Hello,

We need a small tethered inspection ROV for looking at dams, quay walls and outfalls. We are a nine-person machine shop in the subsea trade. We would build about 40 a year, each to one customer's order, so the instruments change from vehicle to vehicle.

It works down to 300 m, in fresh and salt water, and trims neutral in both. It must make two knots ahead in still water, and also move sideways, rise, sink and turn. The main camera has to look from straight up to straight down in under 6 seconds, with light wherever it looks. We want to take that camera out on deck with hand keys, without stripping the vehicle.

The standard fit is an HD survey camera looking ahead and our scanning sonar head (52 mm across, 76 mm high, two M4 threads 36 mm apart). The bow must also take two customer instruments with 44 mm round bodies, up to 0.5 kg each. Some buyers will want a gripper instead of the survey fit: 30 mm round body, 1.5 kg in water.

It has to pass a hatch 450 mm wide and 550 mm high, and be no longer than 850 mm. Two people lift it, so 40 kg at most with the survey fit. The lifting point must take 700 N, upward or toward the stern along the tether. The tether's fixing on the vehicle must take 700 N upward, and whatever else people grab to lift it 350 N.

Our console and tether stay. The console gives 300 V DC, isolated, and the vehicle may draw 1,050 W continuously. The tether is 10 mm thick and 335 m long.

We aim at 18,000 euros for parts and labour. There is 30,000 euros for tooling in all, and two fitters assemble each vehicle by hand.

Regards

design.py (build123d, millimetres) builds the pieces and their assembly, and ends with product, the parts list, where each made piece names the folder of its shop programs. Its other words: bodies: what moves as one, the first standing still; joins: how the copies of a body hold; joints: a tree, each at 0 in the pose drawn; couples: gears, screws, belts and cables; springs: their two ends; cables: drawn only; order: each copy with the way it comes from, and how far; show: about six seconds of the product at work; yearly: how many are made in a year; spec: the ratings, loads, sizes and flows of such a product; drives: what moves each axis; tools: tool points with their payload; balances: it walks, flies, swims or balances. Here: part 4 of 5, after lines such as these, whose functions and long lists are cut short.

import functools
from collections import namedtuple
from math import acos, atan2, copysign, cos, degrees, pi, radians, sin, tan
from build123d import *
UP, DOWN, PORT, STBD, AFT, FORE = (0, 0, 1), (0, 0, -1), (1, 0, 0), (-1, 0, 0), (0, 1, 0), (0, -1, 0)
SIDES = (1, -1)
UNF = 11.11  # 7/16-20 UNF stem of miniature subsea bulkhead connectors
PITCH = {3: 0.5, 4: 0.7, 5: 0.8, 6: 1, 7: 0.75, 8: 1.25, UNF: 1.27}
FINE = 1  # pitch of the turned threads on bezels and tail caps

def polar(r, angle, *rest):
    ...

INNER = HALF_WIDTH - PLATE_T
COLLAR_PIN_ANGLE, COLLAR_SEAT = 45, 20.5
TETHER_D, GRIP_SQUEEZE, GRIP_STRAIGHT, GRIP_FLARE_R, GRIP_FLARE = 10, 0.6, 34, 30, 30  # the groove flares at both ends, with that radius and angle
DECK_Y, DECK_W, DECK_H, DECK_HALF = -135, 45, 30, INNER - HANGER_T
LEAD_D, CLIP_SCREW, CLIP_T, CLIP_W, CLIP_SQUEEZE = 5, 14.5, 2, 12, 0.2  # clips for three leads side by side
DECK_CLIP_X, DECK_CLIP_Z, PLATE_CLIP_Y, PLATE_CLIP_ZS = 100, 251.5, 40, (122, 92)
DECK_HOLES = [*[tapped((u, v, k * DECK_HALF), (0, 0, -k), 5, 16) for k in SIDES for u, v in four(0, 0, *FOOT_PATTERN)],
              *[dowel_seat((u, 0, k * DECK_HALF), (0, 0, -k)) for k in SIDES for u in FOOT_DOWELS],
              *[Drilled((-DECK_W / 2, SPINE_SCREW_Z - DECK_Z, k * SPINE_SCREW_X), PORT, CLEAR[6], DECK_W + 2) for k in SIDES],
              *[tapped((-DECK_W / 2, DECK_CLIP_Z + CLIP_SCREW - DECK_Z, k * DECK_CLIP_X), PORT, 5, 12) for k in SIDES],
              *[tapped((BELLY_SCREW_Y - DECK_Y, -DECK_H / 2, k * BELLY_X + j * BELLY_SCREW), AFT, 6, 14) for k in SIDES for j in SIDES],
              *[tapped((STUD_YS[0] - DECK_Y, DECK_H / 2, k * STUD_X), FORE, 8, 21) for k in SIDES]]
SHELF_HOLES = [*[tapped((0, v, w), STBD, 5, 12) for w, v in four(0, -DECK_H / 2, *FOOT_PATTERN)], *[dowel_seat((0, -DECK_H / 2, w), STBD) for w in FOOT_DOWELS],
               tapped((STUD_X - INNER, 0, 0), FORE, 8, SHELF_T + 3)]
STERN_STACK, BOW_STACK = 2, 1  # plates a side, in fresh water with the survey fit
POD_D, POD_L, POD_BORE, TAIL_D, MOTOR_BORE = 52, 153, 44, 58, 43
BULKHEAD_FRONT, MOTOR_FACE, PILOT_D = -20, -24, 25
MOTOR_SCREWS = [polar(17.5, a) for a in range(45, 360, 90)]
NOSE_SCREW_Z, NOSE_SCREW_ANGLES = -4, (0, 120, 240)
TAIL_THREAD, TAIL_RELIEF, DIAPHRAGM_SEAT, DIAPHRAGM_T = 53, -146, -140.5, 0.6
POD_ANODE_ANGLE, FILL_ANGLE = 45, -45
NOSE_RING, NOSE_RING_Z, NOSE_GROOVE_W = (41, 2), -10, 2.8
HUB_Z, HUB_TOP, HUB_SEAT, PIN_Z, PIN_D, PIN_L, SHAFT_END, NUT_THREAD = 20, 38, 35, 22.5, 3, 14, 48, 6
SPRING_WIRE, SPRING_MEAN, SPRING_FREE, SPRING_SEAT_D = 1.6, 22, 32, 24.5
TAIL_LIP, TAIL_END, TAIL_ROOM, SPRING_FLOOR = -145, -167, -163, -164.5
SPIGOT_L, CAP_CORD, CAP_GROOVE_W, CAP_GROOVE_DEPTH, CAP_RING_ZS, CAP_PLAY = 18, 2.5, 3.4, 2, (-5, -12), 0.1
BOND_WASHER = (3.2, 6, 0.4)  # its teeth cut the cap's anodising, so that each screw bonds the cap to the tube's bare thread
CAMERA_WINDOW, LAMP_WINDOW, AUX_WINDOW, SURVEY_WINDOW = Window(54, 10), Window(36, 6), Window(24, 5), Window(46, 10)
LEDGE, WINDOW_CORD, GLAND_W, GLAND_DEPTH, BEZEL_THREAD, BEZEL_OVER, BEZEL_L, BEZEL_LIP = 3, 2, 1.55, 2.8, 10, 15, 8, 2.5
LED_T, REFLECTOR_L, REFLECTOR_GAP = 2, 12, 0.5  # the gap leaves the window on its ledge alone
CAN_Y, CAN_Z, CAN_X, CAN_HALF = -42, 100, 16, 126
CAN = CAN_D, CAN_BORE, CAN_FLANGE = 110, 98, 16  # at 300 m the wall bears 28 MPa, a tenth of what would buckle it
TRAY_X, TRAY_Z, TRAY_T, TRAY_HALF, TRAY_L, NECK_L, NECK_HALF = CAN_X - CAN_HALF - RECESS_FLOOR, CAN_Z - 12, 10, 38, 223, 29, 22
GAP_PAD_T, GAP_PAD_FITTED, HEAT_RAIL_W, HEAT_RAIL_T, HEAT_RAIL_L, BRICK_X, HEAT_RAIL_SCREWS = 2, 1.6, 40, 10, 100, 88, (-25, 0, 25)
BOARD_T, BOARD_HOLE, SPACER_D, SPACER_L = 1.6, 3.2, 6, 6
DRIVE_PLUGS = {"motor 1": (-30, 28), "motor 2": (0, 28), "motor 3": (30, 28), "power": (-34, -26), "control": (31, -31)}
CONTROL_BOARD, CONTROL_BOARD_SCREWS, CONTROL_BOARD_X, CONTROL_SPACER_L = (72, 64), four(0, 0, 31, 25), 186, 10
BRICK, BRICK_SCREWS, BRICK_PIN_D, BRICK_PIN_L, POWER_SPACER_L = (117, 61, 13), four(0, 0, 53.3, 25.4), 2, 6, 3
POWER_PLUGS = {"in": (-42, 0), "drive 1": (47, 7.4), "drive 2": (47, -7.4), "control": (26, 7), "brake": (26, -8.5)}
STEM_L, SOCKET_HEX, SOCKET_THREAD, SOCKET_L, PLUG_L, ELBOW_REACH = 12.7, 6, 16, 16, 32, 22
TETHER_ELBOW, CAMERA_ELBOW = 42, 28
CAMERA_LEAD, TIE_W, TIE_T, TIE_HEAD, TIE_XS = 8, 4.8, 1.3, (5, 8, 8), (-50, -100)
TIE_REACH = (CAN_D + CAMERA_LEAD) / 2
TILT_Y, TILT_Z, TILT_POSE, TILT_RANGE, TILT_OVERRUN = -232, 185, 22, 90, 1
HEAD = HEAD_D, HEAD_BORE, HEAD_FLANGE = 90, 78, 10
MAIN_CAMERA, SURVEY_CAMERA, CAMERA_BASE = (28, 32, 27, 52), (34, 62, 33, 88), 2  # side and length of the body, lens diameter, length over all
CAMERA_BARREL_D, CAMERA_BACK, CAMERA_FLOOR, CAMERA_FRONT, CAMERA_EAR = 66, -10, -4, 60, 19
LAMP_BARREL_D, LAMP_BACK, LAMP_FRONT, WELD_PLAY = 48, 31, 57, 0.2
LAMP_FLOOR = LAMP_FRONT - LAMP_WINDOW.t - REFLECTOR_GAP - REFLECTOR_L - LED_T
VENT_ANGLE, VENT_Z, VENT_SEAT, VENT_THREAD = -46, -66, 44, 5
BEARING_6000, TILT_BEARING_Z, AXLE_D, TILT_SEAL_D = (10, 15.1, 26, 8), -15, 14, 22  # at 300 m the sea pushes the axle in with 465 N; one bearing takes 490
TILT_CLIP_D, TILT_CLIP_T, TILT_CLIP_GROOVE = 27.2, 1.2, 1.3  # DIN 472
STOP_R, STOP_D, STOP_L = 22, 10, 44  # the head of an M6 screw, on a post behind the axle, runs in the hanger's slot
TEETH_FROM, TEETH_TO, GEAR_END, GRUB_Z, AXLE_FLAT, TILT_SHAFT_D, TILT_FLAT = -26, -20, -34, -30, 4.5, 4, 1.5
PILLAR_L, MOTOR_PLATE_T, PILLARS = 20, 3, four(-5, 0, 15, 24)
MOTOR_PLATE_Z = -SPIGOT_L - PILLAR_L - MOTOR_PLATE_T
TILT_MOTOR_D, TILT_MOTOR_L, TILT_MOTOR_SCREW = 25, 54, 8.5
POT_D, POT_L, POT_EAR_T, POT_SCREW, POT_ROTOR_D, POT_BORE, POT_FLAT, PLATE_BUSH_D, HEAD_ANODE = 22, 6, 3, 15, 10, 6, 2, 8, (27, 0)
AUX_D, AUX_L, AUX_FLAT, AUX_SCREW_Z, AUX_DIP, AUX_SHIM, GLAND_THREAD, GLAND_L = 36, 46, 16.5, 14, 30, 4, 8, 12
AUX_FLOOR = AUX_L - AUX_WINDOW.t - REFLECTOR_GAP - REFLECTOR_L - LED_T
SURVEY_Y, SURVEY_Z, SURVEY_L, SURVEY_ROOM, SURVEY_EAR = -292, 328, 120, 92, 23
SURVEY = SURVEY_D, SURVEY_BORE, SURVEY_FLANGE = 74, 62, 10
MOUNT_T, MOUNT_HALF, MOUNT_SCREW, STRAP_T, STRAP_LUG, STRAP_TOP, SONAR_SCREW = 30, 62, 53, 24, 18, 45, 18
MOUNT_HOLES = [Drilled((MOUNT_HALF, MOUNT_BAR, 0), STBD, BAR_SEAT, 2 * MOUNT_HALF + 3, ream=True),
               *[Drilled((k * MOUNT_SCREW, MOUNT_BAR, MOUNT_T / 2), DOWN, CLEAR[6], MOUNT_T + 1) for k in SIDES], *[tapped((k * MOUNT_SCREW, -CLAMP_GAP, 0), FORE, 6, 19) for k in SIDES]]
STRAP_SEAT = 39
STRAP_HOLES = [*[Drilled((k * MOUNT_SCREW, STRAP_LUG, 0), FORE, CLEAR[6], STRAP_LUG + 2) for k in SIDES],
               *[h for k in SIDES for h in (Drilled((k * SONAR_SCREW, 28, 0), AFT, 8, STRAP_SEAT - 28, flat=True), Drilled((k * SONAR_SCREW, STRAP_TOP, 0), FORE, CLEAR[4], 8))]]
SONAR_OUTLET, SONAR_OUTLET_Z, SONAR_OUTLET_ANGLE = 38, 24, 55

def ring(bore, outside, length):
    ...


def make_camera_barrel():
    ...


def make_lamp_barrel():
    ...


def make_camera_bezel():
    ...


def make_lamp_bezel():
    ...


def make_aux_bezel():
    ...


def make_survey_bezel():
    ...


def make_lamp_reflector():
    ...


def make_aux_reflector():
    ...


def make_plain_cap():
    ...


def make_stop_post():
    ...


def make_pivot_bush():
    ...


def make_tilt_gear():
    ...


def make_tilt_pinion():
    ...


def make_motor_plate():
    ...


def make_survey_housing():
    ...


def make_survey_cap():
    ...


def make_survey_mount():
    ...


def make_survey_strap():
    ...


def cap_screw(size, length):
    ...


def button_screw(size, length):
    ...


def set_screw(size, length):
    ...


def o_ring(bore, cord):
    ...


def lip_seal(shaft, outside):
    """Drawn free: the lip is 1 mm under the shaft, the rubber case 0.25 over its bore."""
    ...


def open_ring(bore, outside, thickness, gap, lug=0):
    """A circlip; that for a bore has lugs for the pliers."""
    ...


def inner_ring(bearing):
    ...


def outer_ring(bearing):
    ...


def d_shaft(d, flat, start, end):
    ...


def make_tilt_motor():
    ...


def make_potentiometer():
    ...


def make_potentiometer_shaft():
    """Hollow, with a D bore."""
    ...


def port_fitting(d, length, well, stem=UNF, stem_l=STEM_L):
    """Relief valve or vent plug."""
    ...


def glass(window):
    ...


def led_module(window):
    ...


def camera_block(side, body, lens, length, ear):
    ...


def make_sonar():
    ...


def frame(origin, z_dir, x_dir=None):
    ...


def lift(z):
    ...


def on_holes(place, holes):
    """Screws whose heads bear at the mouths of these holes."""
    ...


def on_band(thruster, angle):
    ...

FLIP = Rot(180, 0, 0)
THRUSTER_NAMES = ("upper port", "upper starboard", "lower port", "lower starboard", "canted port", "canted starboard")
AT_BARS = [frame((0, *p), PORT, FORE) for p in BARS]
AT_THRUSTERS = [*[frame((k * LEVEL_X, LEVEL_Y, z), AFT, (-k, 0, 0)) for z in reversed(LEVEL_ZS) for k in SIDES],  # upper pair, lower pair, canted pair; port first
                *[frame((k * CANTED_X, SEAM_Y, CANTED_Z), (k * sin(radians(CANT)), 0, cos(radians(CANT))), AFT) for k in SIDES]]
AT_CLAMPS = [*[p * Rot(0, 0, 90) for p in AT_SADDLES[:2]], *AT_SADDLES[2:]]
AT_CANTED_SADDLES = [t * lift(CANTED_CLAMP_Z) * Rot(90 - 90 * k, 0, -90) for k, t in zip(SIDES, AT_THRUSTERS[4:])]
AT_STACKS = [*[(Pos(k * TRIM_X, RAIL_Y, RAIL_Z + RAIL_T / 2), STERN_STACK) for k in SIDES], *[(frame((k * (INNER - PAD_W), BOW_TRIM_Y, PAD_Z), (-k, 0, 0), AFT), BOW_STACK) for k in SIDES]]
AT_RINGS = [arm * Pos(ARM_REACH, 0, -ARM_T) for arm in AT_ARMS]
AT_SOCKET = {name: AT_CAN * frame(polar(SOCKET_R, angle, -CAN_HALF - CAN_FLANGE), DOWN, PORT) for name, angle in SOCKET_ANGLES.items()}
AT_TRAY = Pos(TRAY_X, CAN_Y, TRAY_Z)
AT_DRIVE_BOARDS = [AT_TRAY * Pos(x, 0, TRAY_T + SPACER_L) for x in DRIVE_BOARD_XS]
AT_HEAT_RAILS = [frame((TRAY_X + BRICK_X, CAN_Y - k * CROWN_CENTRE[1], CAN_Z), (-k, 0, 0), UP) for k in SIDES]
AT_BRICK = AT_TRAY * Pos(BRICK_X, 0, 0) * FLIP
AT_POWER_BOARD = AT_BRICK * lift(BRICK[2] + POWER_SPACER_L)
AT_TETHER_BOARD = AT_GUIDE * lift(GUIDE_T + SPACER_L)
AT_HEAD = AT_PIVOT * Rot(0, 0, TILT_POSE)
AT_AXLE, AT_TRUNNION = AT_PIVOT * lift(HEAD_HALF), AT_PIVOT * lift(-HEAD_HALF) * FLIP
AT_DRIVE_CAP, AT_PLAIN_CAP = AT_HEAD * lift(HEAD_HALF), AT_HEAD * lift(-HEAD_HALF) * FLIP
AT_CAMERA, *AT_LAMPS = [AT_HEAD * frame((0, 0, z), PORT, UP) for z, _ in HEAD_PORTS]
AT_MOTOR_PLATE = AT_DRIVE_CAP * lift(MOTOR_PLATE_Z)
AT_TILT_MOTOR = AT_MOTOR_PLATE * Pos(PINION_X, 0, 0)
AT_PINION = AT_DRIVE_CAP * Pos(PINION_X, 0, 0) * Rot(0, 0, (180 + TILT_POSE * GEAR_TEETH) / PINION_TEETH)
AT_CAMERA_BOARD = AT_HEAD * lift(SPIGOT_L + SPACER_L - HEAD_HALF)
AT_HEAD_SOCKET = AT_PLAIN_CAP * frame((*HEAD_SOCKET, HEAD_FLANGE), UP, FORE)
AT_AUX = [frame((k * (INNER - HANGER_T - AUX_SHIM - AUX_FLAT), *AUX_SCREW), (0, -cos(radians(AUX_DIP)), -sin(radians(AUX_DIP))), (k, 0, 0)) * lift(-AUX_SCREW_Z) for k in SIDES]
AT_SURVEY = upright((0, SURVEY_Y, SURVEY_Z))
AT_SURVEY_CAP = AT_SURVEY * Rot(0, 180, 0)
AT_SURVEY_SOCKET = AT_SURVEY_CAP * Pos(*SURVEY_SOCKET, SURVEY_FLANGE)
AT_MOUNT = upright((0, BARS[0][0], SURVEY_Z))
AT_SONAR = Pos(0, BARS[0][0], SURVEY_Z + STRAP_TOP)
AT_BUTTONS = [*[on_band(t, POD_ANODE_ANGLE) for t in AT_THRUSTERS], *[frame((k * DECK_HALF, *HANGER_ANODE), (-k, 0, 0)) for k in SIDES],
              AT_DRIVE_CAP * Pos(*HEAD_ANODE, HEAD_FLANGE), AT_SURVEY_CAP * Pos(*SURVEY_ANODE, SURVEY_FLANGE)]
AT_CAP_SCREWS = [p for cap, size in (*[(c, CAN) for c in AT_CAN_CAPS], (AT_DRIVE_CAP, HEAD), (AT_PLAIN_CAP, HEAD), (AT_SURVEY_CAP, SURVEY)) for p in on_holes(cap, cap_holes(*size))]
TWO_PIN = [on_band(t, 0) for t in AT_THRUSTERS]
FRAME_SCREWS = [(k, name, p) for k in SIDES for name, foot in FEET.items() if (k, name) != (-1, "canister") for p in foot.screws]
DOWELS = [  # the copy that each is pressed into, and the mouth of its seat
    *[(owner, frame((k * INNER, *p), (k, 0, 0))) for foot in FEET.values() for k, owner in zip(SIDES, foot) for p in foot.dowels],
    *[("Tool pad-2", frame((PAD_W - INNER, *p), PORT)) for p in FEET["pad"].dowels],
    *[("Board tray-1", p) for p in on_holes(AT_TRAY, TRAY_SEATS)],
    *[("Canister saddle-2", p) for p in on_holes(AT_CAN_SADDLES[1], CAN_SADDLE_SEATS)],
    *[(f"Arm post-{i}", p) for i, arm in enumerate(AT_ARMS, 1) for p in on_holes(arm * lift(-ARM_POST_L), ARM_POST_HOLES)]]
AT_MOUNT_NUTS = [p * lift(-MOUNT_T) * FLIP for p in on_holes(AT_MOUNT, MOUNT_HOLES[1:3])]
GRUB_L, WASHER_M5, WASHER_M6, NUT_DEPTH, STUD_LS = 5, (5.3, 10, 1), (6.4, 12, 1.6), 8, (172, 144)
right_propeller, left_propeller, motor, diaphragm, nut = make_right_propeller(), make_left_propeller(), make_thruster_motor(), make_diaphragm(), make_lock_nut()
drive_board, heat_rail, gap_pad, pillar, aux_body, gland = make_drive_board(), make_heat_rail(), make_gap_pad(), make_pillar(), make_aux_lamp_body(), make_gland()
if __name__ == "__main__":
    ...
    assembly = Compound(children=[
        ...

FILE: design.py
        AT_PLAIN_CAP * make_plain_cap(),  # Plain cap-1
        *[c * lift(z) * o_ring(HEAD_BORE - 2 * CAP_GROOVE_DEPTH, CAP_CORD) for c in (AT_DRIVE_CAP, AT_PLAIN_CAP) for z in CAP_RING_ZS],  # Head O-ring
        *[p * lift(BOND_WASHER[2]) * cap_screw(3, 16) for p in AT_CAP_SCREWS[8:]],  # Cap screw
        AT_PLAIN_CAP * lift(HEAD_FLANGE) * make_pivot_bush(),  # Pivot bush-1
        AT_DRIVE_CAP * lift(HEAD_FLANGE - 1) * FLIP * lip_seal(AXLE_D, TILT_SEAL_D),  # Tilt seal-1
        *[AT_AXLE * lift(TILT_BEARING_Z + i * BEARING_6000[3]) * inner_ring(BEARING_6000) for i in range(2)],  # Tilt bearing inner
        *[AT_DRIVE_CAP * lift(TILT_BEARING_Z + i * BEARING_6000[3]) * outer_ring(BEARING_6000) for i in range(2)],  # Tilt bearing outer
        AT_DRIVE_CAP * lift(TILT_BEARING_Z - TILT_CLIP_T) * open_ring(22, TILT_CLIP_D, TILT_CLIP_T, 6, 4.5),  # Tilt circlip-1
        AT_DRIVE_CAP * Pos(-STOP_R, 0, HEAD_FLANGE) * make_stop_post(),  # Stop post-1
        AT_DRIVE_CAP * Pos(-STOP_R, 0, HEAD_FLANGE + STOP_L) * cap_screw(6, 55),  # Stop screw-1
        AT_AXLE * make_tilt_gear(),  # Tilt gear-1
        AT_AXLE * frame((AXLE_FLAT + GRUB_L, 0, GRUB_Z), PORT) * set_screw(4, GRUB_L),  # Set screw-1
        AT_PINION * make_tilt_pinion(),  # Tilt pinion-1
        AT_PINION * frame((TILT_FLAT + GRUB_L, 0, GRUB_Z), PORT) * set_screw(3, GRUB_L),  # Pinion set screw-1
        AT_PINION * d_shaft(TILT_SHAFT_D, TILT_FLAT, MOTOR_PLATE_Z - 4.9, TEETH_TO),  # Tilt motor output-1
        AT_TILT_MOTOR * make_tilt_motor(),  # Tilt motor-1
        *[AT_TILT_MOTOR * Pos(0, k * TILT_MOTOR_SCREW, MOTOR_PLATE_T) * button_screw(3, 8) for k in SIDES],  # Tilt motor screw
        AT_MOTOR_PLATE * make_motor_plate(),  # Motor plate-1
        AT_MOTOR_PLATE * ring(POT_BORE, PLATE_BUSH_D, MOTOR_PLATE_T),  # Plate bush-1
        *[AT_MOTOR_PLATE * Pos(*p, MOTOR_PLATE_T) * pillar for p in PILLARS],  # Pillar
        *[AT_MOTOR_PLATE * Pos(*p) * FLIP * cap_screw(3, 8) for p in PILLARS],  # Pillar screw
        AT_MOTOR_PLATE * make_potentiometer(),  # Potentiometer-1
        *[AT_MOTOR_PLATE * Pos(0, k * POT_SCREW, -POT_EAR_T) * FLIP * button_screw(3, 8) for k in SIDES],  # Potentiometer screw
        AT_AXLE * lift(MOTOR_PLATE_Z - 0.5) * make_potentiometer_shaft(),  # Potentiometer shaft-1
        AT_HEAD * frame(polar(VENT_SEAT, VENT_ANGLE, VENT_Z), polar(1, VENT_ANGLE, 0)) * port_fitting(16, 14, 5, VENT_THREAD, 6),  # Vent plug-1
        AT_CAMERA * make_camera_barrel(),  # Camera barrel-1
        AT_CAMERA * lift(CAMERA_FLOOR) * camera_block(*MAIN_CAMERA, CAMERA_EAR),  # Camera-1
        AT_CAMERA * lift(CAMERA_FRONT) * glass(CAMERA_WINDOW),  # Camera window-1
        AT_CAMERA * lift(CAMERA_FRONT - GLAND_DEPTH / 2) * o_ring(CAMERA_WINDOW.d, WINDOW_CORD),  # Camera O-ring-1
        AT_CAMERA * lift(CAMERA_FRONT) * make_camera_bezel(),  # Camera bezel-1
        *[p * make_lamp_barrel() for p in AT_LAMPS],  # Lamp barrel
        *[p * lift(LAMP_FLOOR) * led_module(LAMP_WINDOW) for p in AT_LAMPS],  # Lamp LED
        *[p * lift(LAMP_FLOOR + LED_T) * make_lamp_reflector() for p in AT_LAMPS],  # Lamp reflector
        *[p * lift(LAMP_FRONT) * glass(LAMP_WINDOW) for p in AT_LAMPS],  # Lamp window
        *[p * lift(LAMP_FRONT - GLAND_DEPTH / 2) * o_ring(LAMP_WINDOW.d, WINDOW_CORD) for p in AT_LAMPS],  # Lamp O-ring
        *[p * lift(LAMP_FRONT) * make_lamp_bezel() for p in AT_LAMPS],  # Lamp bezel
        *[p * aux_body for p in AT_AUX],  # Aux lamp body
        *[p * frame((AUX_FLAT, 0, AUX_SCREW_Z), PORT) * ring(5.3, 12, AUX_SHIM) for p in AT_AUX],  # Lamp spacer
        *[p * FLIP * gland for p in AT_AUX],  # Lamp gland
        *[p * lift(AUX_FLOOR) * led_module(AUX_WINDOW) for p in AT_AUX],  # Aux LED
        *[p * lift(AUX_FLOOR + LED_T) * make_aux_reflector() for p in AT_AUX],  # Aux reflector
        *[p * lift(AUX_L) * glass(AUX_WINDOW) for p in AT_AUX],  # Aux window
        *[p * lift(AUX_L - GLAND_DEPTH / 2) * o_ring(AUX_WINDOW.d, WINDOW_CORD) for p in AT_AUX],  # Aux O-ring
        *[p * lift(AUX_L) * make_aux_bezel() for p in AT_AUX],  # Aux bezel
        AT_MOUNT * make_survey_mount(),  # Survey mount-1
        *[p * button_screw(6, 40) for p in on_holes(AT_MOUNT, MOUNT_HOLES[1:3])],  # Mount screw
        *[p * lift(WASHER_M6[2]) * nut for p in AT_MOUNT_NUTS],  # Mount nut
        AT_MOUNT * make_survey_strap(),  # Survey strap-1
        *[p * cap_screw(6, 35) for p in on_holes(AT_MOUNT, STRAP_HOLES[:2])],  # Strap screw
        AT_SURVEY * make_survey_housing(),  # Survey housing-1
        AT_SURVEY_CAP * make_survey_cap(),  # Survey cap-1
        *[AT_SURVEY_CAP * lift(z) * o_ring(SURVEY_BORE - 2 * CAP_GROOVE_DEPTH, CAP_CORD) for z in CAP_RING_ZS],  # Survey cap O-ring
        AT_SURVEY * lift(SPIGOT_L) * camera_block(*SURVEY_CAMERA, SURVEY_EAR),  # Survey camera-1
        *[p * Pos(k * ear, 0, z + CAMERA_BASE) * cap_screw(3, 8) for p, ear, z in ((AT_CAMERA, CAMERA_EAR, CAMERA_FLOOR), (AT_SURVEY, SURVEY_EAR, SPIGOT_L)) for k in SIDES],  # Camera screw
        AT_SURVEY * lift(SURVEY_L) * glass(SURVEY_WINDOW),  # Survey window-1
        AT_SURVEY * lift(SURVEY_L - GLAND_DEPTH / 2) * o_ring(SURVEY_WINDOW.d, WINDOW_CORD),  # Survey O-ring-1
        AT_SURVEY * lift(SURVEY_L) * make_survey_bezel(),  # Survey bezel-1
        AT_SONAR * make_sonar(),  # Sonar-1
        *[AT_MOUNT * frame((k * SONAR_SCREW, STRAP_SEAT, 0), FORE) * cap_screw(4, 12) for k in SIDES],  # Sonar screw
    ])


# ================================================================ pieces and how they go together
ALU, STAINLESS, ACETAL = "aluminium 6061-T6", "stainless steel 316", "acetal (POM)"
BLACK, BLACK_PLASTIC, YELLOW = "#1d1e22 anodised", "black plastic", "#f6d030 plastic"


def thread(male, d, start, end, pitch=None):
    start, end = ([0, 0, p] if isinstance(p, (int, float)) else list(p) for p in (start, end))
    return {"male": male, "d": d, "pitch": pitch or PITCH[d], "from": start, "to": end}


def threads_of(holes):
    return [thread(False, h.tap, h.at, Vector(h.at) + Vector(h.along) * h.thread) for h in holes]


def made(names, material, finish, **more):
    return {name: {"folder": name.lower().replace(" ", "_"), "material": material, "finish": finish, **more} for name in names.split(", ")}


def unit(name, finish, material, grams, *threads, **more):
    return {"bought": name, "finish": finish, "material": material, "grams": grams, **({"threads": list(threads)} if threads else {}), **more}


def port_thread(window, front):
    return [thread(True, window.d + BEZEL_THREAD, front, front - BEZEL_L + 1, FINE)]


def bezel_thread(window):
    return [thread(False, window.d + BEZEL_THREAD, -BEZEL_L, -2, FINE)]


STEM = thread(True, UNF, 0, -STEM_L)
SOCKET_THREADS = (STEM, thread(True, SOCKET_THREAD, SOCKET_HEX, SOCKET_L, FINE))
SLEEVE_THREAD = thread(False, SOCKET_THREAD, SOCKET_HEX + 2, SOCKET_L, FINE)
THRUSTER_MOTOR = "brushed DC gear motor 48 V 150 W, planetary 4.3:1, 1600 rpm, keyed shaft, oil-immersible"
TILT_MOTOR = "brushed DC gear motor 12 V 2 W, 25 mm, 378:1, 12 rpm"
POTENTIOMETER = "hollow-shaft potentiometer 10 kOhm, 22 mm, 6 mm D bore, 340 degrees"
# All are A4 stainless. Set screws, studs and screws in metal take medium threadlocker, but for those of anodes and earth; screws in plastics have a nylon patch and get 1 N m.
FASTENERS = {
    "Collar screw": "ISO7380 M5x40", "Frame screw": "ISO10642 M5x20", "Long frame screw": "ISO10642 M5x55", "Deck screw": "ISO10642 M5x30", "Hanger screw": "ISO10642 M5x16",
    "Cradle screw": "ISO4762 M5x60", "Yoke screw": "ISO4762 M8x75", "Handle screw": "ISO4762 M6x30", "Bow stud": f"ROD M8x{STUD_LS[0]}", "Stern stud": f"ROD M8x{STUD_LS[1]}",
    "Dome nut": "DIN1587 M8", "Arm screw": "ISO7380 M4x20", "Pinch screw": "ISO4762 M4x30", "Motor screw": "ISO4762 M3x10", "Set screw": "ISO4026 M4x5", "Nose screw": "ISO7380 M3x12",
    "Drive pin": "ISO2338 3x14", "Propeller washer": "ISO7089 M6", "Propeller nut": "ISO7040 M6", "Clamp screw": "ISO4762 M5x25", "Beam screw": "ISO4762 M5x25",
    "Canister screw": "ISO4762 M3x25", "Saddle screw": "ISO4762 M6x35", "Tray screw": "ISO4762 M4x30", "Converter screw": "ISO4762 M3x25", "Board screw": "ISO4762 M3x14",
    "Pivot screw": "ISO10642 M4x12", "Cap screw": "ISO4762 M3x16", "Stop screw": "ISO4762 M6x55", "Pinion set screw": "ISO4026 M3x5", "Tilt motor screw": "ISO7380 M3x8",
    "Pillar screw": "ISO4762 M3x8", "Mount screw": "ISO7380 M6x40", "Strap screw": "ISO4762 M6x35", "Camera screw": "ISO4762 M3x8", "Sonar screw": "ISO4762 M4x12", "Shaft clip": "DIN6799 6",
    "Mount nut": "ISO7040 M6", "Trim screw": "ISO4762 M6x20", "Clip screw": "ISO7380 M5x12", "Anode screw": "ISO4762 M5x20", "Spine screw": "ISO4762 M6x60", "Earth screw": "ISO4762 M4x8",
    "Seat washer": "ISO7089 M6", "Cradle washer": "ISO7089 M5", "Dowel": "ISO2338 4x14", "Deck dowel": "ISO2338 4x20", "Tool screw": "ISO4762 M5x30", "Button anode screw": "ISO4762 M4x16",
    "Saddle pinch screw": "ISO4762 M5x20", "Heat rail screw": "ISO7380 M4x12", "Potentiometer screw": "ISO7380 M3x8", "Blanking screw": "ISO10642 M5x10", "Guide screw": "ISO7380 M4x16",
    "Tether bolt": "ISO4762 M6x60", "Tether washer": "ISO7089 M6", "Tether nut": "ISO7040 M6", "Tether screw": "ISO4762 M5x20", "Resistor screw": "ISO4762 M3x8", "Long board screw": "ISO4762 M3x20",
    "Belly screw": "ISO4762 M6x80"}
O_RINGS = {"Nose O-ring": NOSE_RING, **{f"{n} O-ring": (bore - 2 * CAP_GROOVE_DEPTH, CAP_CORD) for n, bore in (("Canister", CAN_BORE), ("Head", HEAD_BORE), ("Survey cap", SURVEY_BORE))},
           **{f"{n} O-ring": (w.d, WINDOW_CORD) for n, w in (("Camera", CAMERA_WINDOW), ("Lamp", LAMP_WINDOW), ("Aux", AUX_WINDOW), ("Survey", SURVEY_WINDOW))}}
PIECES = {
    **made("Starboard plate, Port plate", "HDPE", "#26272b plastic"),
    **made("Deck beam", ACETAL, BLACK_PLASTIC, threads=threads_of(DECK_HOLES[-2:])),
    **made("Float shelf", ALU, BLACK, threads=threads_of(SHELF_HOLES[-1:])),
    **made("Upper bar, Cross bar, Stern bar, Tether cap, Bar collar, Centre beam, Beam cleat, Spine, Yoke block, Lifting yoke, Stop post, Handle, Float sleeve, Thruster nose, Canted saddle, "
           "Clamp cap, Tool cap, Canister tube, Vent cap, Connector cap, Port hanger, Starboard hanger, Head tube, Drive cap, Plain cap, Survey strap, Survey cap", ALU, BLACK),
    **made("Board tray, Tray foot, Heat rail, Motor plate", ALU, "aluminium"),
    **made("Lamp reflector, Aux reflector", ALU, "polished aluminium"),
    **made("Instrument arm", ACETAL, "#4b5160 plastic"),
    **made("Arm post", ALU, "#3a3e48 anodised"),
    **made("Instrument ring, Tool pad, Tool cradle, Pivot bush, Upper saddle, Lower saddle, Canister saddle, Saddle spacer, Survey mount, Compensator liner, Compensator piston, "
           "Tether clamp, Tray guide", ACETAL, BLACK_PLASTIC),
    **made("Ballast rail, Trim plate, Propeller shaft, Propeller insert, Tilt axle, Trunnion", STAINLESS, "stainless steel"),
    **made("Tilt gear, Tilt pinion", "brass C360", "brass"),
    **made("Power board, Drive board, Control board, Tether board, Camera board", "FR4", "green plastic"),
    **made("Nozzle", "PBT-GF30", BLACK_PLASTIC),
    **made("Right propeller, Left propeller", "PA6-GF30", BLACK_PLASTIC),
    **made("Bow float, Stern float", "foam", YELLOW),
    **made("Belly float", "foam", BLACK_PLASTIC),

    **made("Thruster housing", ALU, BLACK, threads=[thread(False, TAIL_THREAD, -POD_L, TAIL_RELIEF, FINE)]),
    **made("Tail cap", ALU, BLACK, threads=[thread(True, TAIL_THREAD, TAIL_LIP, 2 - POD_L, FINE)]),
    **made("Camera barrel", ALU, BLACK, threads=port_thread(CAMERA_WINDOW, CAMERA_FRONT)),
    **made("Lamp barrel", ALU, BLACK, threads=port_thread(LAMP_WINDOW, LAMP_FRONT)),
    **made("Survey housing", ALU, BLACK, threads=port_thread(SURVEY_WINDOW, SURVEY_L)),
    **made("Aux lamp body", ALU, "#a98a45 anodised", threads=port_thread(AUX_WINDOW, AUX_L)),
    **made("Camera bezel", ALU, BLACK, threads=bezel_thread(CAMERA_WINDOW)),
    **made("Lamp bezel", ALU, BLACK, threads=bezel_thread(LAMP_WINDOW)),
    **made("Survey bezel", ALU, BLACK, threads=bezel_thread(SURVEY_WINDOW)),
    **made("Aux bezel", ALU, "aluminium", threads=bezel_thread(AUX_WINDOW)),
    **{name: {"bought": size, "material": STAINLESS, "finish": "stainless steel"} for name, size in FASTENERS.items()},
    **{name: {"bought": f"ORING {bore}x{cord}", "material": "rubber NBR", "finish": "black rubber"} for name, (bore, cord) in O_RINGS.items()},
    **{f"{where} bearing {part}": {"bought": f"BEARING {size}"} for where, size in (("Shaft", 608), ("Tilt", 6000)) for part in ("inner", "outer")},
    **{f"{n} window": unit(f"toughened borosilicate glass window {w.d} x {w.t}", "clear", "glass", round(0.00175 * w.d ** 2 * w.t))
       for n, w in (("Camera", CAMERA_WINDOW), ("Lamp", LAMP_WINDOW), ("Aux", AUX_WINDOW), ("Survey", SURVEY_WINDOW))},
    "Anode": unit("zinc disc anode 25 x 12, for M5", "zinc", "zinc", 40),
    "Button anode": unit("zinc button anode 16 x 11, for M4", "zinc", "zinc", 14.5),
    "Bond washer": unit("serrated washer DIN 6798 A 3.2, A4, captive on its screw", "stainless steel", STAINLESS, 0.06),
    "Lead clip": unit("flat cable clip 15 x 5, for M5", BLACK_PLASTIC, "PA6", 1),
    "Cable tie": unit(f"cable tie {TIE_W} x 430, weather-resistant, 220 N", BLACK_PLASTIC, "PA6", 2.8, flexible=True),
    "Earth lug": unit("serrated ring terminal M4", "brass", "brass C260", 0.6),
    "Plate bush": unit("polymer plain bush 6 x 8 x 3", "grey plastic", "PA6", 0.1),
    "Float washer": unit("washer ISO 7093 M8, A4", "stainless steel", STAINLESS, 6),
    "Belly washer": unit("washer ISO 7093 M6, A4", "stainless steel", STAINLESS, 2.8),
    "Lamp spacer": unit("spacer 5.3 x 12 x 4, A4", "stainless steel", STAINLESS, 3),
    **{f"{name} spacer": unit(f"spacer {BOARD_HOLE} x {SPACER_D} x {length}, aluminium", "aluminium", ALU, length / 20)
       for name, length in (("Board", SPACER_L), ("Short", POWER_SPACER_L), ("Long", CONTROL_SPACER_L))},
    "Pillar": unit("hexagon standoff M3 x 20, male and female", "brass", "brass C360", 4, thread(True, 3, PILLAR_L, PILLAR_L + 6), thread(False, 3, 0, 8)),
    "Gap pad": unit("soft thermal gap pad 100 x 41 x 2, 3 W/(m K), tacky on one side, slip film on the other", "grey rubber", "silicone", 18),
    "Thruster motor": unit(THRUSTER_MOTOR, "steel", "mild steel S235", 720, *[thread(False, 3, (*p, MOTOR_FACE), (*p, MOTOR_FACE - 8)) for p in MOTOR_SCREWS]),
    "Thruster motor output": unit(THRUSTER_MOTOR, "steel", "steel C45", 7),
    "Shaft seal": unit("rotary shaft seal 8 x 16 x 5, NBR", "black rubber", "rubber NBR", 2),
    "Tilt seal": unit("rotary pressure seal 14 x 22 x 5, NBR, 50 bar", "black rubber", "rubber NBR", 3),
    "Nose circlip": unit("circlip DIN 472 22 x 1", "blackened steel", "spring steel", 1, flexible=True),
    "Tilt circlip": unit("circlip DIN 472 26 x 1.2", "blackened steel", "spring steel", 1, flexible=True),
    "Oil screw": unit("sealing screw M5 x 5 with O-ring, A4", "stainless steel", STAINLESS, 2, thread(True, 5, 0, -5)),
    "Diaphragm": unit("rolling diaphragm with bead, cylinder 40, piston 34, fabric and NBR", "black rubber", "rubber NBR", 3),
    "Compensator spring": unit(f"compression spring {SPRING_WIRE} x {SPRING_MEAN}, free length {SPRING_FREE}, 5 coils, 1.8 N/mm, 316", "stainless steel", STAINLESS, 5.5),
    "Thruster oil": unit("white mineral oil, 10 cSt, 68 ml", "clear", "oil", 58),
    "Relief valve": unit("relief and vacuum test valve 7/16-20 with O-ring", BLACK, ALU, 35, STEM),
    "Vent plug": unit("vent plug M5 with O-ring", "#a8281e anodised", ALU, 8, thread(True, VENT_THREAD, 0, -6)),
    "Depth sensor": unit("depth sensor 0 to 35 bar, 3.3 V, I2C, 7/16-20 with O-ring", "stainless steel", STAINLESS, 14, STEM),
    "Power socket": unit("subsea bulkhead connector, 2 pins, 300 V 10 A, 7/16-20 with O-ring", "stainless steel", STAINLESS, 36, *SOCKET_THREADS),
    "Branch socket": unit("subsea bulkhead connector, 6 pins, 300 V 5 A, 7/16-20 with O-ring", "stainless steel", STAINLESS, 36, *SOCKET_THREADS),
    "Signal socket": unit("subsea bulkhead connector, 8 pins, 300 V 5 A, 7/16-20 with O-ring", "stainless steel", STAINLESS, 36, *SOCKET_THREADS),
    "Tether socket": unit("subsea bulkhead connector, 8 pins and earth, 600 V 5 A, 7/16-20 with O-ring", "stainless steel", STAINLESS, 36, *SOCKET_THREADS),
    "Power plug": unit("subsea cable plug, 2 pins, with locking sleeve", BLACK_PLASTIC, ACETAL, 18, SLEEVE_THREAD),
    "Branch plug": unit("subsea split cable plug, 6 pins, for three two-core leads, with locking sleeve", BLACK_PLASTIC, ACETAL, 22, SLEEVE_THREAD),
    "Signal plug": unit("subsea cable plug, 8 pins, with locking sleeve", BLACK_PLASTIC, ACETAL, 20, SLEEVE_THREAD),
    "Camera plug": unit("subsea right-angle cable plug, 8 pins, with locking sleeve", BLACK_PLASTIC, ACETAL, 24, SLEEVE_THREAD),
    "Tether plug": unit("subsea right-angle tether plug, 8 pins and earth, with locking sleeve", BLACK_PLASTIC, ACETAL, 30, SLEEVE_THREAD),
    "Converter": unit("isolated DC-DC converter, full brick, 300 V to 48 V 1200 W, 94 % efficient, with current limit and thermal cut-out", BLACK_PLASTIC, ALU, 260),
    "Brake resistor": unit("flat aluminium-housed wirewound resistor 2.2 Ohm 40 W, 100 J pulse, with lead and plug", "aluminium", ALU, 26),
    "Leak probe": unit("self-adhesive leak probe", "blue plastic", "ABS", 1),
    "Tilt motor": unit(TILT_MOTOR, "steel", "mild steel S235", 92, *[thread(False, 3, (0, k * TILT_MOTOR_SCREW, 0), (0, k * TILT_MOTOR_SCREW, -7)) for k in SIDES]),
    "Tilt motor output": unit(TILT_MOTOR, "steel", "steel C45", 2.3),
    "Potentiometer": unit(POTENTIOMETER, "blue plastic", "PBT-GF30", 4),
    "Potentiometer shaft": unit(POTENTIOMETER, "white plastic", ACETAL, 0.5),
    "Camera": unit("colour zoom camera block, 3x optical, PAL over twisted pair, 12 V 3 W", BLACK_PLASTIC, "PC", 70),
    "Survey camera": unit("HD survey camera block, 720p analogue video over twisted pair, RS-485, 48 V 5 W", BLACK_PLASTIC, "PC", 190),
    "Lamp LED": unit("LED lamp module with driver, 48 V 15 W, 1500 lm", "white plastic", ALU, 6),
    "Aux LED": unit("LED lamp module with driver, 48 V 8 W, 800 lm", "white plastic", ALU, 3),
    "Lamp gland": unit("potted cable gland M8 with O-ring", BLACK, ALU, 4, thread(True, GLAND_THREAD, 0, -GLAND_THREAD)),
    "Sonar": unit("scanning sonar head, 48 V 4 W, RS-485, with moulded lead", BLACK_PLASTIC, ALU, 320, *[thread(False, 4, (k * SONAR_SCREW, 0, 0), (k * SONAR_SCREW, 0, 9)) for k in SIDES])}


def copies(name, first, last=None):
    return [f"{name}-{n}" for n in range(first, (last or first) + 1)]


def batch(name, index, count):
    """The copies that belong to unit number index, of count each."""
    return copies(name, (index - 1) * count + 1, index * count)


def point(place, local=(0, 0, 0)):
    return (place * Pos(*local)).position


def way(place, local=UP):
    return [round(v, 5) for v in point(place, local) - point(place)]


def put(names, place=Location(), local=UP, travel=60):
    return {"put": [names] if isinstance(names, str) else names, "from": way(place, local), "travel": travel}


def group(name, first, *steps):
    return {"group": name, "steps": [{"put": [first]}, *steps]}


def propeller_of(i):
    return f"{'Right' if i % 2 else 'Left'} propeller-{(i + 1) // 2}"


def dowels(*owners):
    """Presses in the dowels of these copies, all that point the same way in one step."""
    ways = {}
    for n, (owner, place) in enumerate(DOWELS, 1):
        if owner in owners:
            ways.setdefault(tuple(way(place)), []).append(f"Dowel-{n}")
    return [put(names, local=along, travel=20) for along, names in ways.items()]


def cap_screw_steps(cap, names, along):
    return [put(batch("Bond washer", cap, 4), local=along), put(names, local=along, travel=70)]


def thruster_steps(i):
    """The pod is filled under vacuum through the rear screw and bled at the front one; more oil is then pumped in until the piston stands at mid-stroke."""
    t = AT_THRUSTERS[i - 1]
    bearings = [put([f"Shaft bearing inner-{n}", f"Shaft bearing outer-{n}"], t) for n in (2 * i - 1, 2 * i)]
    saddle = f"{THRUSTER_NAMES[i - 1].split()[0].title()} saddle-{2 - i % 2}"
    pinch = [put(saddle, t, UP, 110), put(f"Saddle pinch screw-{i - 4}", AT_CANTED_SADDLES[i - 5], PORT)] if i > 4 else []
    clamp = [put(saddle, AT_CLAMPS[i - 1], FORE), put(f"Clamp cap-{i}", AT_CLAMPS[i - 1], AFT), put(batch("Clamp screw", i, 2), AT_CLAMPS[i - 1], AFT), *dowels(saddle)] if i < 5 else []
    return [group(f"spindle {i}", f"Propeller shaft-{i}", *bearings, put(f"Shaft clip-{i}", t, STBD, 20)),
            group(f"nose {i}", f"Thruster nose-{i}", put(f"Shaft seal-{i}", t, DOWN), put(f"@spindle {i}", t, DOWN, 70), put(f"Nose circlip-{i}", t, DOWN), put(f"Nose O-ring-{i}", t, DOWN)),
            group(f"propeller {i}", f"Propeller insert-{i}", put(propeller_of(i), t)),
            group(f"thruster {i}", f"Thruster housing-{i}", *pinch, put([f"Thruster motor-{i}", f"Thruster motor output-{i}"], t, DOWN, POD_L), put(batch("Motor screw", i, 4), t),
                  put(f"@nose {i}", t), put(f"Nozzle-{i}", t, UP, 70),
                  *[put(name, t, polar(1, a, 0), 20) for name, a in zip(batch("Nose screw", i, 3), NOSE_SCREW_ANGLES)], put(f"Power socket-{i}", t, PORT),
                  *[put(f"{part}-{i}", t, DOWN) for part in ("Diaphragm", "Compensator liner", "Compensator piston", "Compensator spring", "Tail cap")],
                  {"put": [f"Thruster oil-{i}"], "in_place": "poured"}, put(f"Oil screw-{2 * i - 1}", t, PORT), put(f"Oil screw-{2 * i}", on_band(t, FILL_ANGLE)), *anode_steps(i),
                  {"put": [f"Drive pin-{i}"], "path": [way(t, (PIN_L, 0, 0)), way(t, (0, 0, 40))]},
                  put(f"@propeller {i}", t), put(f"Propeller washer-{i}", t), put(f"Propeller nut-{i}", t), put(f"Power plug-{i}", t, PORT), *clamp)]


def anode_steps(i):
    return [put(f"Button {part}-{i}", AT_BUTTONS[i - 1]) for part in ("anode", "anode screw")]


def port_steps(kind, i, place, lamp=False):
    parts = ("LED", "reflector") * lamp + ("window", "O-ring", "bezel")
    return [put(f"{kind} {part}-{i}", place) for part in parts]


def bar_steps(i, name, *first):
    return group(f"bar {i}", name, *first, put(f"Bar collar-{2 * i - 1}", local=PORT), put(f"Bar collar-{2 * i}", local=STBD),
                 put(batch("Collar screw", i, 2), AT_BARS[i - 1], polar(1, COLLAR_PIN_ANGLE, 0)), *dowels(*batch("Bar collar", i, 2)))


def board_steps(name, place, first, last):
    return [put(copies("Board spacer", first, last), place), put(name, place), put(copies("Board screw", first, last), place)]


def from_port(names, travel=400):
    return put(names, local=PORT, travel=travel)


def from_starboard(names, travel=60):
    return put(names, local=STBD, travel=travel)


def frame_screws(side, *feet):
    return put([f"Frame screw-{n}" for n, (k, name, _) in enumerate(FRAME_SCREWS, 1) if k == side and name in feet], local=(side, 0, 0), travel=40)


ORDER = [
    *[step for i in range(1, 7) for step in thruster_steps(i)],
    group("tray", "Board tray-1", put("Tray foot-1"), put(copies("Tray screw", 3, 4)), *dowels("Board tray-1"),  # the foot is set flush with the tray's end on a surface plate
          *[put(names, place, AFT) for i, place in enumerate(AT_HEAT_RAILS, 1) for names in (f"Heat rail-{i}", batch("Heat rail screw", i, 3), f"Gap pad-{i}")]),
    group("vent cap", "Vent cap-1", from_starboard("Canister O-ring-1"), from_starboard("Canister O-ring-2"), from_port("Relief valve-1", 40)),
    group("canister", "Connector cap-1", from_port("Canister O-ring-3", 40), from_port("Canister O-ring-4", 40),
          from_starboard(["Depth sensor-1", *copies("Branch socket", 1, 3), *copies("Signal socket", 1, 3), "Tether socket-1"]), from_starboard("Anode-2"), from_starboard("Anode screw-2"),
          from_port("Leak probe-1", 40), from_port("@tray", 40), from_port(copies("Tray screw", 1, 2), 260),
          *[put(names, AT_BRICK) for names in ("Earth lug-1", "Earth screw-1", "Converter-1", copies("Short spacer", 1, 4), "Power board-1", copies("Converter screw", 1, 4), "Brake resistor-1",
                                               copies("Resistor screw", 1, 2), copies("Long spacer", 1, 4), "Control board-1", copies("Long board screw", 1, 4))],
          *board_steps(copies("Drive board", 1, 2), AT_TRAY, 1, 8),
          from_port("Tray guide-1", 30), from_port(copies("Guide screw", 1, 2), 30), *board_steps("Tether board-1", AT_TETHER_BOARD, 9, 11),
          from_port("Canister tube-1", 260), *cap_screw_steps(2, copies("Canister screw", 5, 8), STBD), from_port("@vent cap", 40), *cap_screw_steps(1, copies("Canister screw", 1, 4), PORT),
          put(copies("Canister saddle", 1, 2), local=DOWN), put(copies("Seat washer", 3, 4), local=DOWN), put(copies("Saddle screw", 1, 2), local=DOWN), *dowels(*copies("Canister saddle", 1, 2)),
          from_starboard([*copies("Branch plug", 1, 3), *copies("Signal plug", 1, 3)]), from_starboard("Tether plug-1")),
    group("tilt motor", "Motor plate-1", from_port("Plate bush-1", 20), from_starboard(["Tilt motor-1", "Tilt motor output-1"]), from_port(copies("Tilt motor screw", 1, 2), 40),
          from_port("Tilt pinion-1", 40), put("Pinion set screw-1", AT_PINION, PORT)),
    group("tilt drive", "Drive cap-1", *[from_starboard([f"Tilt bearing inner-{n}", f"Tilt bearing outer-{n}"]) for n in (2, 1)], from_starboard(["Tilt circlip-1", "Leak probe-2"]),
          from_starboard("Head O-ring-1"), from_starboard("Head O-ring-2"), from_port("Tilt seal-1", 30), from_port("Stop post-1", 30), from_port("Stop screw-1", 70), *anode_steps(9),
          from_port("Tilt axle-1", 130), from_starboard("Tilt gear-1"), put("Set screw-1", AT_AXLE, PORT), from_starboard(copies("Pillar", 1, 4)), from_starboard("@tilt motor"),
          from_starboard(copies("Pillar screw", 1, 4), 90), from_starboard(["Potentiometer-1", "Potentiometer shaft-1"]), from_starboard(copies("Potentiometer screw", 1, 2), 70)),
    group("plain cap", "Plain cap-1", from_port("Head O-ring-3", 30), from_port("Head O-ring-4", 30), from_starboard("Signal socket-5"), from_starboard("Pivot bush-1"),
          *board_steps("Camera board-1", AT_CAMERA_BOARD, 12, 14)),
    *[group(f"aux lamp {i}", f"Aux lamp body-{i}", put(f"Lamp gland-{i}", place, DOWN), *port_steps("Aux", i, place, True)) for i, place in enumerate(AT_AUX, 1)],
    *[group(f"{side} hanger", f"{side.title()} hanger-1", *anode_steps(i + 6), put(f"Lamp spacer-{i}", place, STBD), put(f"@aux lamp {i}", place, STBD), put(f"Hanger screw-{i + 2}", place, PORT))
      for i, (side, place) in enumerate(zip(("port", "starboard"), AT_AUX), 1)],
    group("deck", "Deck beam-1", put(copies("Lead clip", 1, 2), local=FORE), put(copies("Clip screw", 1, 2), local=FORE),
          from_port(copies("Deck dowel", 1, 2), 20), from_starboard(copies("Deck dowel", 3, 4), 20), from_port("@port hanger", 30), from_starboard("@starboard hanger")),
    group("camera head", "Head tube-1", put(["Camera barrel-1", *copies("Lamp barrel", 1, 2)], AT_CAMERA), put("Vent plug-1", AT_HEAD, polar(1, VENT_ANGLE, 0)),
          put("Camera-1", AT_CAMERA, UP, 70), put(copies("Camera screw", 1, 2), AT_CAMERA, UP, 80), *port_steps("Camera", 1, AT_CAMERA),
          *[step for i, place in enumerate(AT_LAMPS, 1) for step in port_steps("Lamp", i, place, True)],
          from_port("@tilt drive", 110), *cap_screw_steps(3, copies("Cap screw", 1, 4), PORT), from_starboard("@plain cap"), *cap_screw_steps(4, copies("Cap screw", 5, 8), STBD),
          from_starboard("Camera plug-1"), from_starboard("Trunnion-1")),
    group("centre", "Spine-1", *[put(name, local=AFT) for name in ("Centre beam-1", "Yoke block-1", "Lifting yoke-1")], put(copies("Yoke screw", 1, 2), local=AFT, travel=90),
          *[step for i in (1, 2) for step in (put(f"Beam cleat-{i}", local=AFT), put(f"Beam screw-{3 * i}", local=FORE),
                                              put(f"@thruster {i + 4}", local=AFT, travel=140), put(copies("Beam screw", 3 * i - 2, 3 * i - 1), local=FORE))],
          put("Anode-1", local=FORE), put("Anode screw-1", local=FORE), *dowels("Centre beam-1", *copies("Beam cleat", 1, 2))),
    bar_steps(1, "Upper bar-1", from_port("Survey mount-1", 260), put(copies("Mount screw", 1, 2), local=FORE), put(copies("Seat washer", 5, 6), local=AFT), put(copies("Mount nut", 1, 2), local=AFT)),
    bar_steps(2, "Cross bar-1"),
    bar_steps(3, "Stern bar-1", from_port("Tether clamp-1", 220), put(copies("Tether bolt", 1, 2), travel=70), put(copies("Tether washer", 1, 2), local=DOWN), put(copies("Tether nut", 1, 2), local=DOWN)),
    *[group(name, copy, *dowels(copy)) for name, copy in (("rail", "Ballast rail-1"), ("shelf 1", "Float shelf-1"), ("shelf 2", "Float shelf-2"), ("pad", "Tool pad-1"), ("spacer", "Saddle spacer-1"))],
    group("cradle", "Tool pad-2", *dowels("Tool pad-2"), from_port("Tool cradle-1", 30), from_port(copies("Cradle washer", 1, 2), 30), from_port(copies("Cradle screw", 1, 2), 70),
          put("Tool cap-1"), put(copies("Tool screw", 1, 4))),
    group("survey core", "Survey cap-1", *[put(f"Survey cap O-ring-{n}", local=FORE) for n in (1, 2)], put(["Signal socket-4", "Relief valve-2"], local=AFT), *anode_steps(10),
          put("Survey camera-1", local=FORE), put(copies("Camera screw", 3, 4), local=FORE, travel=100)),
    group("survey camera", "Survey housing-1", *port_steps("Survey", 1, AT_SURVEY), put("@survey core", local=AFT, travel=120), *cap_screw_steps(5, copies("Cap screw", 9, 12), AFT),
          put("Signal plug-4", local=AFT)),
    group("sonar", "Survey strap-1", put("Sonar-1"), put(copies("Sonar screw", 1, 2), local=DOWN)),
    group("bow float", "Bow float-1", put(copies("Float sleeve", 1, 2), travel=140)),
    group("stern float", "Stern float-1", put(copies("Float sleeve", 3, 4), travel=140)),
    # Each part is set on its dowels and screwed fast before the next. The level thrusters are lowered into the closed frame.
    {"put": ["Starboard plate-1"]}, from_port(copies("Lead clip", 3, 4), 30), from_port(copies("Clip screw", 3, 4), 30),
    *[step for name, *feet in (("bar 1", "bar 1"), ("bar 2", "bar 2"), ("bar 3", "bar 3"), ("rail", "rail"), ("cradle", "pad"), ("centre", "beam", "cleat"))
      for step in (from_port(f"@{name}"), frame_screws(-1, *feet))],
    from_port("@spacer"), from_port("@canister"), from_starboard(copies("Long frame screw", 1, 4)),
    from_port("@deck"), from_starboard(["Hanger screw-2", *copies("Deck screw", 5, 8)]), put(copies("Seat washer", 1, 2), local=FORE), put(copies("Spine screw", 1, 2), local=FORE, travel=70),
    group("port side", "Port plate-1", from_starboard("@pad"), frame_screws(1, "pad")),
    from_port("@port side", 60), frame_screws(1, "bar 1", "bar 2", "bar 3", "rail", "beam", "cleat", "canister"), from_port(["Hanger screw-1", *copies("Deck screw", 1, 4)], 40),
    *[step for foot, names, (inboard, *dodge) in (("lower saddle", ("thruster 3", "thruster 4"), (20, [0, -4, 0], [0, 0, 140], [0, 11, 0])),
                                                  ("upper saddle", ("thruster 1", "thruster 2"), (20, [0, 7, 4])), ("shelf", ("shelf 1", "shelf 2"), (7,)))
      for k, name in zip(SIDES, names) for step in ({"put": [f"@{name}"], "path": [[-k * inboard, 0, 0], *dodge, [0, 0, 200]]}, frame_screws(k, foot))],
    {"put": copies("Belly float", 1, 2), "path": [[0, 0, -16], [0, -250, 0]]}, put(copies("Belly washer", 1, 4), local=DOWN), put(copies("Belly screw", 1, 4), local=DOWN, travel=90),
    from_port("Blanking screw-1", 20), from_starboard("Blanking screw-2", 20), put("Tether cap-1", local=FORE, travel=20), put(copies("Tether screw", 1, 4), local=FORE, travel=30),
    {"put": ["@bow float"], "path": [[0, 0, 13], [0, -22, 7], [0, -17, 21], [0, -40, 0], [0, 0, 150]]},
    {"put": ["@stern float"], "path": [[0, 9, 0], [0, 0, 14], [0, 70, 0], [0, 0, 150]]},
    put("@survey camera", local=FORE, travel=120), put("@sonar", travel=120), put(copies("Strap screw", 1, 2), travel=120),
    *[group(f"post {i}", f"Arm post-{i}", *dowels(f"Arm post-{i}")) for i in (1, 2)],
    put([*copies("Bow stud", 1, 2), *copies("Stern stud", 1, 2)], travel=180), put("@post 1"), put("@post 2"),
    *[group(f"arm {i}", f"Instrument ring-{i}", put(f"Pinch screw-{i}", place, AFT), put(f"Instrument arm-{i}"), put(batch("Arm screw", i, 2))) for i, place in enumerate(AT_RINGS, 1)],
    put("@arm 1"), put("@arm 2"), put(copies("Float washer", 1, 4)), put(copies("Dome nut", 1, 4)),
    put("Handle-1"), put(copies("Handle screw", 1, 2), travel=90),
    # Camera head and ballast go into the finished frame, the way they come out for service.
    {"put": ["@camera head"], "turn": {"at": [0, TILT_Y, TILT_Z], "axis": list(PORT), "angle": -TILT_POSE}, "path": [[0, 48, 0], [0, 0, -48], [0, -300, 0]]},
    from_port(copies("Pivot screw", 1, 2), 30), from_starboard(copies("Pivot screw", 3, 4), 30), {"put": copies("Cable tie", 1, 2), "in_place": "tied"},
    *[put(name, local=AFT, travel=100) for name in copies("Trim plate", 1, 2 * STERN_STACK)], put(copies("Trim screw", 1, 4), travel=25),
    *[step for i, (place, count) in enumerate(AT_STACKS[2:])
      for step in (*[put(f"Trim plate-{2 * STERN_STACK + i * count + n + 1}", place) for n in range(count)], put(batch("Trim screw", i + 3, 2), place))]]

BODIES = {
    "frame": ["Starboard plate-1"],
    **{f"{name} propeller": [propeller_of(i), *batch("Shaft bearing inner", i, 2),
                             *[f"{part}-{i}" for part in ("Propeller shaft", "Thruster motor output", "Propeller insert", "Shaft clip", "Drive pin", "Propeller washer", "Propeller nut")]]
       for i, name in enumerate(THRUSTER_NAMES, 1)},
    "camera head": [*[f"{part}-1" for part in ("Head tube", "Drive cap", "Plain cap", "Pivot bush", "Tilt seal", "Tilt circlip", "Stop post", "Stop screw", "Tilt motor", "Motor plate", "Potentiometer", "Plate bush", "Vent plug",
                                               "Camera barrel", "Camera", "Camera window", "Camera O-ring", "Camera bezel", "Camera board", "Camera plug")],
                    *[c for part in ("Tilt bearing outer", "Tilt motor screw", "Potentiometer screw", "Camera screw", "Lamp barrel", "Lamp LED", "Lamp reflector", "Lamp window", "Lamp O-ring", "Lamp bezel") for c in copies(part, 1, 2)],
                    *[c for part in ("Head O-ring", "Pillar", "Pillar screw") for c in copies(part, 1, 4)],
                    *copies("Cap screw", 1, 8), *copies("Bond washer", 9, 16), *copies("Board spacer", 12, 14), *copies("Board screw", 12, 14),
                    "Signal socket-5", "Leak probe-2", "Button anode-9", "Button anode screw-9"],
    "tilt pinion": ["Tilt pinion-1", "Pinion set screw-1", "Tilt motor output-1"]}
JOINS = [
    *[[f"Shaft seal-{i}", f"Thruster nose-{i}", "press"] for i in range(1, 7)],
    *[[f"Clamp cap-{i}" if i < 5 else f"Canted saddle-{i - 4}", f"Thruster housing-{i}", "clamp"] for i in range(1, 7)],
    *[[propeller_of(i), f"Propeller insert-{i}", "overmould"] for i in range(1, 7)],
    *[[f"Dowel-{n}", owner, "press"] for n, (owner, _) in enumerate(DOWELS, 1)], *[[name, "Deck beam-1", "press"] for name in copies("Deck dowel", 1, 4)],
    *[[f"{part}-{i}", f"{base}-{i}", "glue"] for part, base in (("Arm post", "Float sleeve"), ("Gap pad", "Heat rail")) for i in (1, 2)],
    *[[f"Float sleeve-{i}", "Bow float-1" if i < 3 else "Stern float-1", "glue"] for i in range(1, 5)],
    *[[barrel, "Head tube-1", "weld"] for barrel in ("Camera barrel-1", "Lamp barrel-1", "Lamp barrel-2")],  # seal bores and window seats are finished afterwards
    *[[f"Bar collar-{2 * i + n}", name, "glue"] for i, name in enumerate(("Upper bar-1", "Cross bar-1", "Stern bar-1")) for n in (1, 2)],  # retaining compound takes up the cross screw's play
    *[[f"{kind} LED-{i}", f"{other}-{i}", "glue"] for kind, body in (("Lamp", "Lamp barrel"), ("Aux", "Aux lamp body")) for other in (body, f"{kind} reflector") for i in (1, 2)],  # heat-conducting epoxy
    *[[name, "Canister tube-1", "tie"] for name in copies("Cable tie", 1, 2)],
    ["Power board-1", "Converter-1", "solder"], ["Survey strap-1", "Survey housing-1", "clamp"], ["Tilt seal-1", "Drive cap-1", "press"],
    ["Plate bush-1", "Motor plate-1", "press"], ["Leak probe-1", "Connector cap-1", "glue"], ["Leak probe-2", "Drive cap-1", "glue"]]


# ================================================================ harness
BEND, PLUG_SEAT = 3.1, 3  # bend radius in cable diameters; height of a board plug's contacts
POWER_WIRE, MOTOR_PAIR, BUNDLE, STROP_D, CORD_D, SLACK_R = 2.1, 2.4, 1.6, 7, 3.5, 18  # power wires are 1.5 mm2, motor pairs 2 x 0.5 mm2
INLET_PINS, FEED_PINS, PLUG_DEPTH = (8.4, 3), (5, 2.6), 8  # pitch and height of the wires in the power board's flat plugs, and how far in their contacts lie
COIL_CENTRE, COIL_SIZE, COIL_TURNS, COIL_PITCH, COIL_DRIFT = (-575, 90), (215, 365), 9, 14, 3


def cable(d, finish, corners, body="frame"):
    """A cable of straight runs through the corners, joined by round bends."""
    corners = [Vector(c) for c in corners]
    runs = [b - a for a, b in zip(corners, corners[1:])]
    through = [(corners[0], runs[0])]
    for corner, before, after in zip(corners[1:], runs, runs[1:]):
        cut = BEND * d * tan(radians(before.get_angle(after)) / 2)
        cut = max(cut, min(6 * d, 0.4 * before.length, 0.4 * after.length))
        through += [(corner - before.normalized() * cut, before), (corner + after.normalized() * cut, after)]
    through.append((corners[-1], runs[-1]))
    return {"d": d, "finish": finish, "through": [[body, list(p), list(run.normalized())] for p, run in through]}


def winding(finish, place, radius, turns):
    """Cord wound about the place's z."""
    return {"d": CORD_D, "finish": finish, "through": [["frame", list(point(place, polar(radius, 90 * i, CORD_D * (i / 4 - turns / 2)))), way(place, polar(1, 90 * i + 90, 0))] for i in range(4 * turns + 1)]}


def points(place, *corners):
    return [point(place, c) for c in corners]


def outer_lead(socket, d, finish, corners, slot=0):
    """A lead that ends in its plug on the canister's connector cap; in a branch plug, below (-1) or above (1) the middle."""
    return cable(d, finish, [*corners, *points(AT_SOCKET[socket], (0, -slot * d, PLUG_L + BEND * d + 2), (0, -slot * d, PLUG_L))])


def onto(board, plug, height):
    """The last two corners of a wire that comes down on a board's plug."""
    return points(board, (*plug, height), (*plug, BOARD_T + PLUG_SEAT))


def off_socket(name, length=15, pin=(0, 0)):
    return points(AT_SOCKET[name], (*pin, -STEM_L), (*pin, -STEM_L - length))


def off_power_board(plug, side, *reaches):
    """Along one wire of a plug that lies flat at an end of the power board."""
    x, y = POWER_PLUGS[plug]
    pitch, height = INLET_PINS if plug == "in" else FEED_PINS
    return points(AT_POWER_BOARD, *[(copysign(BRICK[0] / 2 + reach, x), y + side * pitch / 2, BOARD_T + height) for reach in reaches])


def drive_feed(n, side, x, run):
    """One wire from the power board to a drive board; it rises at x, midway between the tray's edge and the tube."""
    u, v = DRIVE_PLUGS["power"]
    return cable(POWER_WIRE, "black rubber" if side > 0 else "red rubber",
                 [*off_power_board(f"drive {n}", side, -PLUG_DEPTH, x - TRAY_X - BRICK_X - BRICK[0] / 2), *in_canister((x, -33, -32), (x, -43.5, -15), (x, -43.5, 13), *run),
                  *onto(AT_DRIVE_BOARDS[n - 1], (u, v - side * FEED_PINS[0] / 2), run[-1][2] - 4)])


def beside_converter(y, z):
    """A bundle's lane between converter and heat rail."""
    return [(-76, y, z), (26, y, z)]


def on_plate(clip, slot, *ys):
    """Places on the line through a slot of a clip on the starboard plate."""
    return [(LEAD_D / 2 - INNER, y, PLATE_CLIP_ZS[clip] + slot * LEAD_D) for y in (*ys, PLATE_CLIP_Y - 16)]


def on_deck(slot, x):
    """From there along the deck beam, through its clips, and down toward the connector cap, clear of the camera head's way out."""
    z, y = DECK_CLIP_Z + slot * LEAD_D, DECK_Y - (DECK_W + LEAD_D) / 2
    return [(x, y, z), (-DECK_CLIP_X - 24, y, z), (-170, y - 12 - 8 * slot, z), (-170, y - 12 - 8 * slot, 210 - 5 * slot), (-170, -125 - 8 * slot, 182 - 5 * slot)]


def in_canister(*corners):
    return points(Pos(0, CAN_Y, CAN_Z), *corners)


def slack(plug, z):
    """A turn of spare wire in the head, so that the plain cap can be held 100 mm out while its board is plugged up."""
    start = degrees(atan2(plug[1], plug[0]))
    return points(AT_HEAD, (*plug, z), *[polar(SLACK_R, start + 60 * i, z + 0.4 * i) for i in range(1, 7)])


DRIVEN = {1: (4, 3, 2), 2: (1, 5, 6)}  # the thrusters of each drive board, in the order of its bridges
THRUSTER_RUNS = [[(37, 129, 185), (10, 84, 123), *on_plate(0, -1, 84)], [(-37, 129, 185), (-70, 86, 104), *on_plate(1, 1, 84)], [(10, 86, 92), *on_plate(1, 0, 84)],
                 [(-37, 84, 78), *on_plate(1, -1, 84)], [(-30, 134, 138), (-110, 128, 146), (-166, 128, 146), *on_plate(0, 0, 84)], [(-90, 118, 152), (-168, 118, 156), *on_plate(0, 1, 78)]]
OUTER_LEADS = [
    *[outer_lead(f"drive {board}", LEAD_D, "#1f5fb8 rubber", [*points(TWO_PIN[n - 1], (0, 0, PLUG_L), (0, 0, PLUG_L + 18)), *THRUSTER_RUNS[n - 1]], slot)
      for board, thrusters in DRIVEN.items() for slot, n in enumerate(thrusters, -1)],
    outer_lead("sonar", LEAD_D, "#1f5fb8 rubber", [*points(AT_SONAR, *[polar(SONAR_OUTLET + r, SONAR_OUTLET_ANGLE, SONAR_OUTLET_Z) for r in (0, 12)]),
                                                   (50, -255, 345), (34, -205, 305), (32, -203, 248), *on_deck(-1, -10)]),
    outer_lead("survey", LEAD_D, "black rubber", [*points(AT_SURVEY_SOCKET, (0, 0, PLUG_L), (0, 0, PLUG_L + 45)), (-20, -203, 254), *on_deck(0, -62)]),
    *[outer_lead("lamps", LEAD_D, "black rubber", [*points(lamp, (0, 0, -GLAND_L), (0, 0, -GLAND_L - 28)), *run], slot)
      for slot, lamp, run in ((1, AT_AUX[0], on_deck(1, 150)), (-1, AT_AUX[1], [(-170, -188, 255), (-170, -188, 200), (-170, -141, 172)]))]]
# The camera's lead hangs in a loop under the head, which gives it slack for the whole tilt, and then runs through its ties on the canister.
SERVICE_LOOP = outer_lead("camera", CAMERA_LEAD, "black rubber", [(-55, -226, 60), (-5, -212, 62), *[(x, CAN_Y - TIE_REACH, CAN_Z) for x in (2, -186)]])

SERVICE_LOOP["through"].insert(0, ["camera head", list(point(AT_HEAD_SOCKET, (ELBOW_REACH, 0, CAMERA_ELBOW))), way(AT_HEAD_SOCKET, PORT)])
# The tether is clamped at the stern bar and rises, in a bight astern, through the notch. There it is seized to a strop, which is lashed to the handle.
# The bight stays slack with the vehicle hanging, so that the strop takes all the pull. The rest lies coiled to starboard.
# Of its 335 m, which end at the console, only the first turns are drawn
COIL = [(COIL_CENTRE[0] + COIL_DRIFT * turn + (COIL_SIZE[0] - COIL_PITCH * turn) * cos(2 * pi * turn), COIL_CENTRE[1] + (COIL_SIZE[1] - COIL_PITCH * turn) * sin(2 * pi * turn), TETHER_D / 2)
        for turn in (i / 8 for i in range(2, 8 * COIL_TURNS))]
SEIZING_Y, SEIZING_Z, BIGHT = 345, 418, [(-20, 545, 225), (-20, 545, 320), (0, 275, 330)]
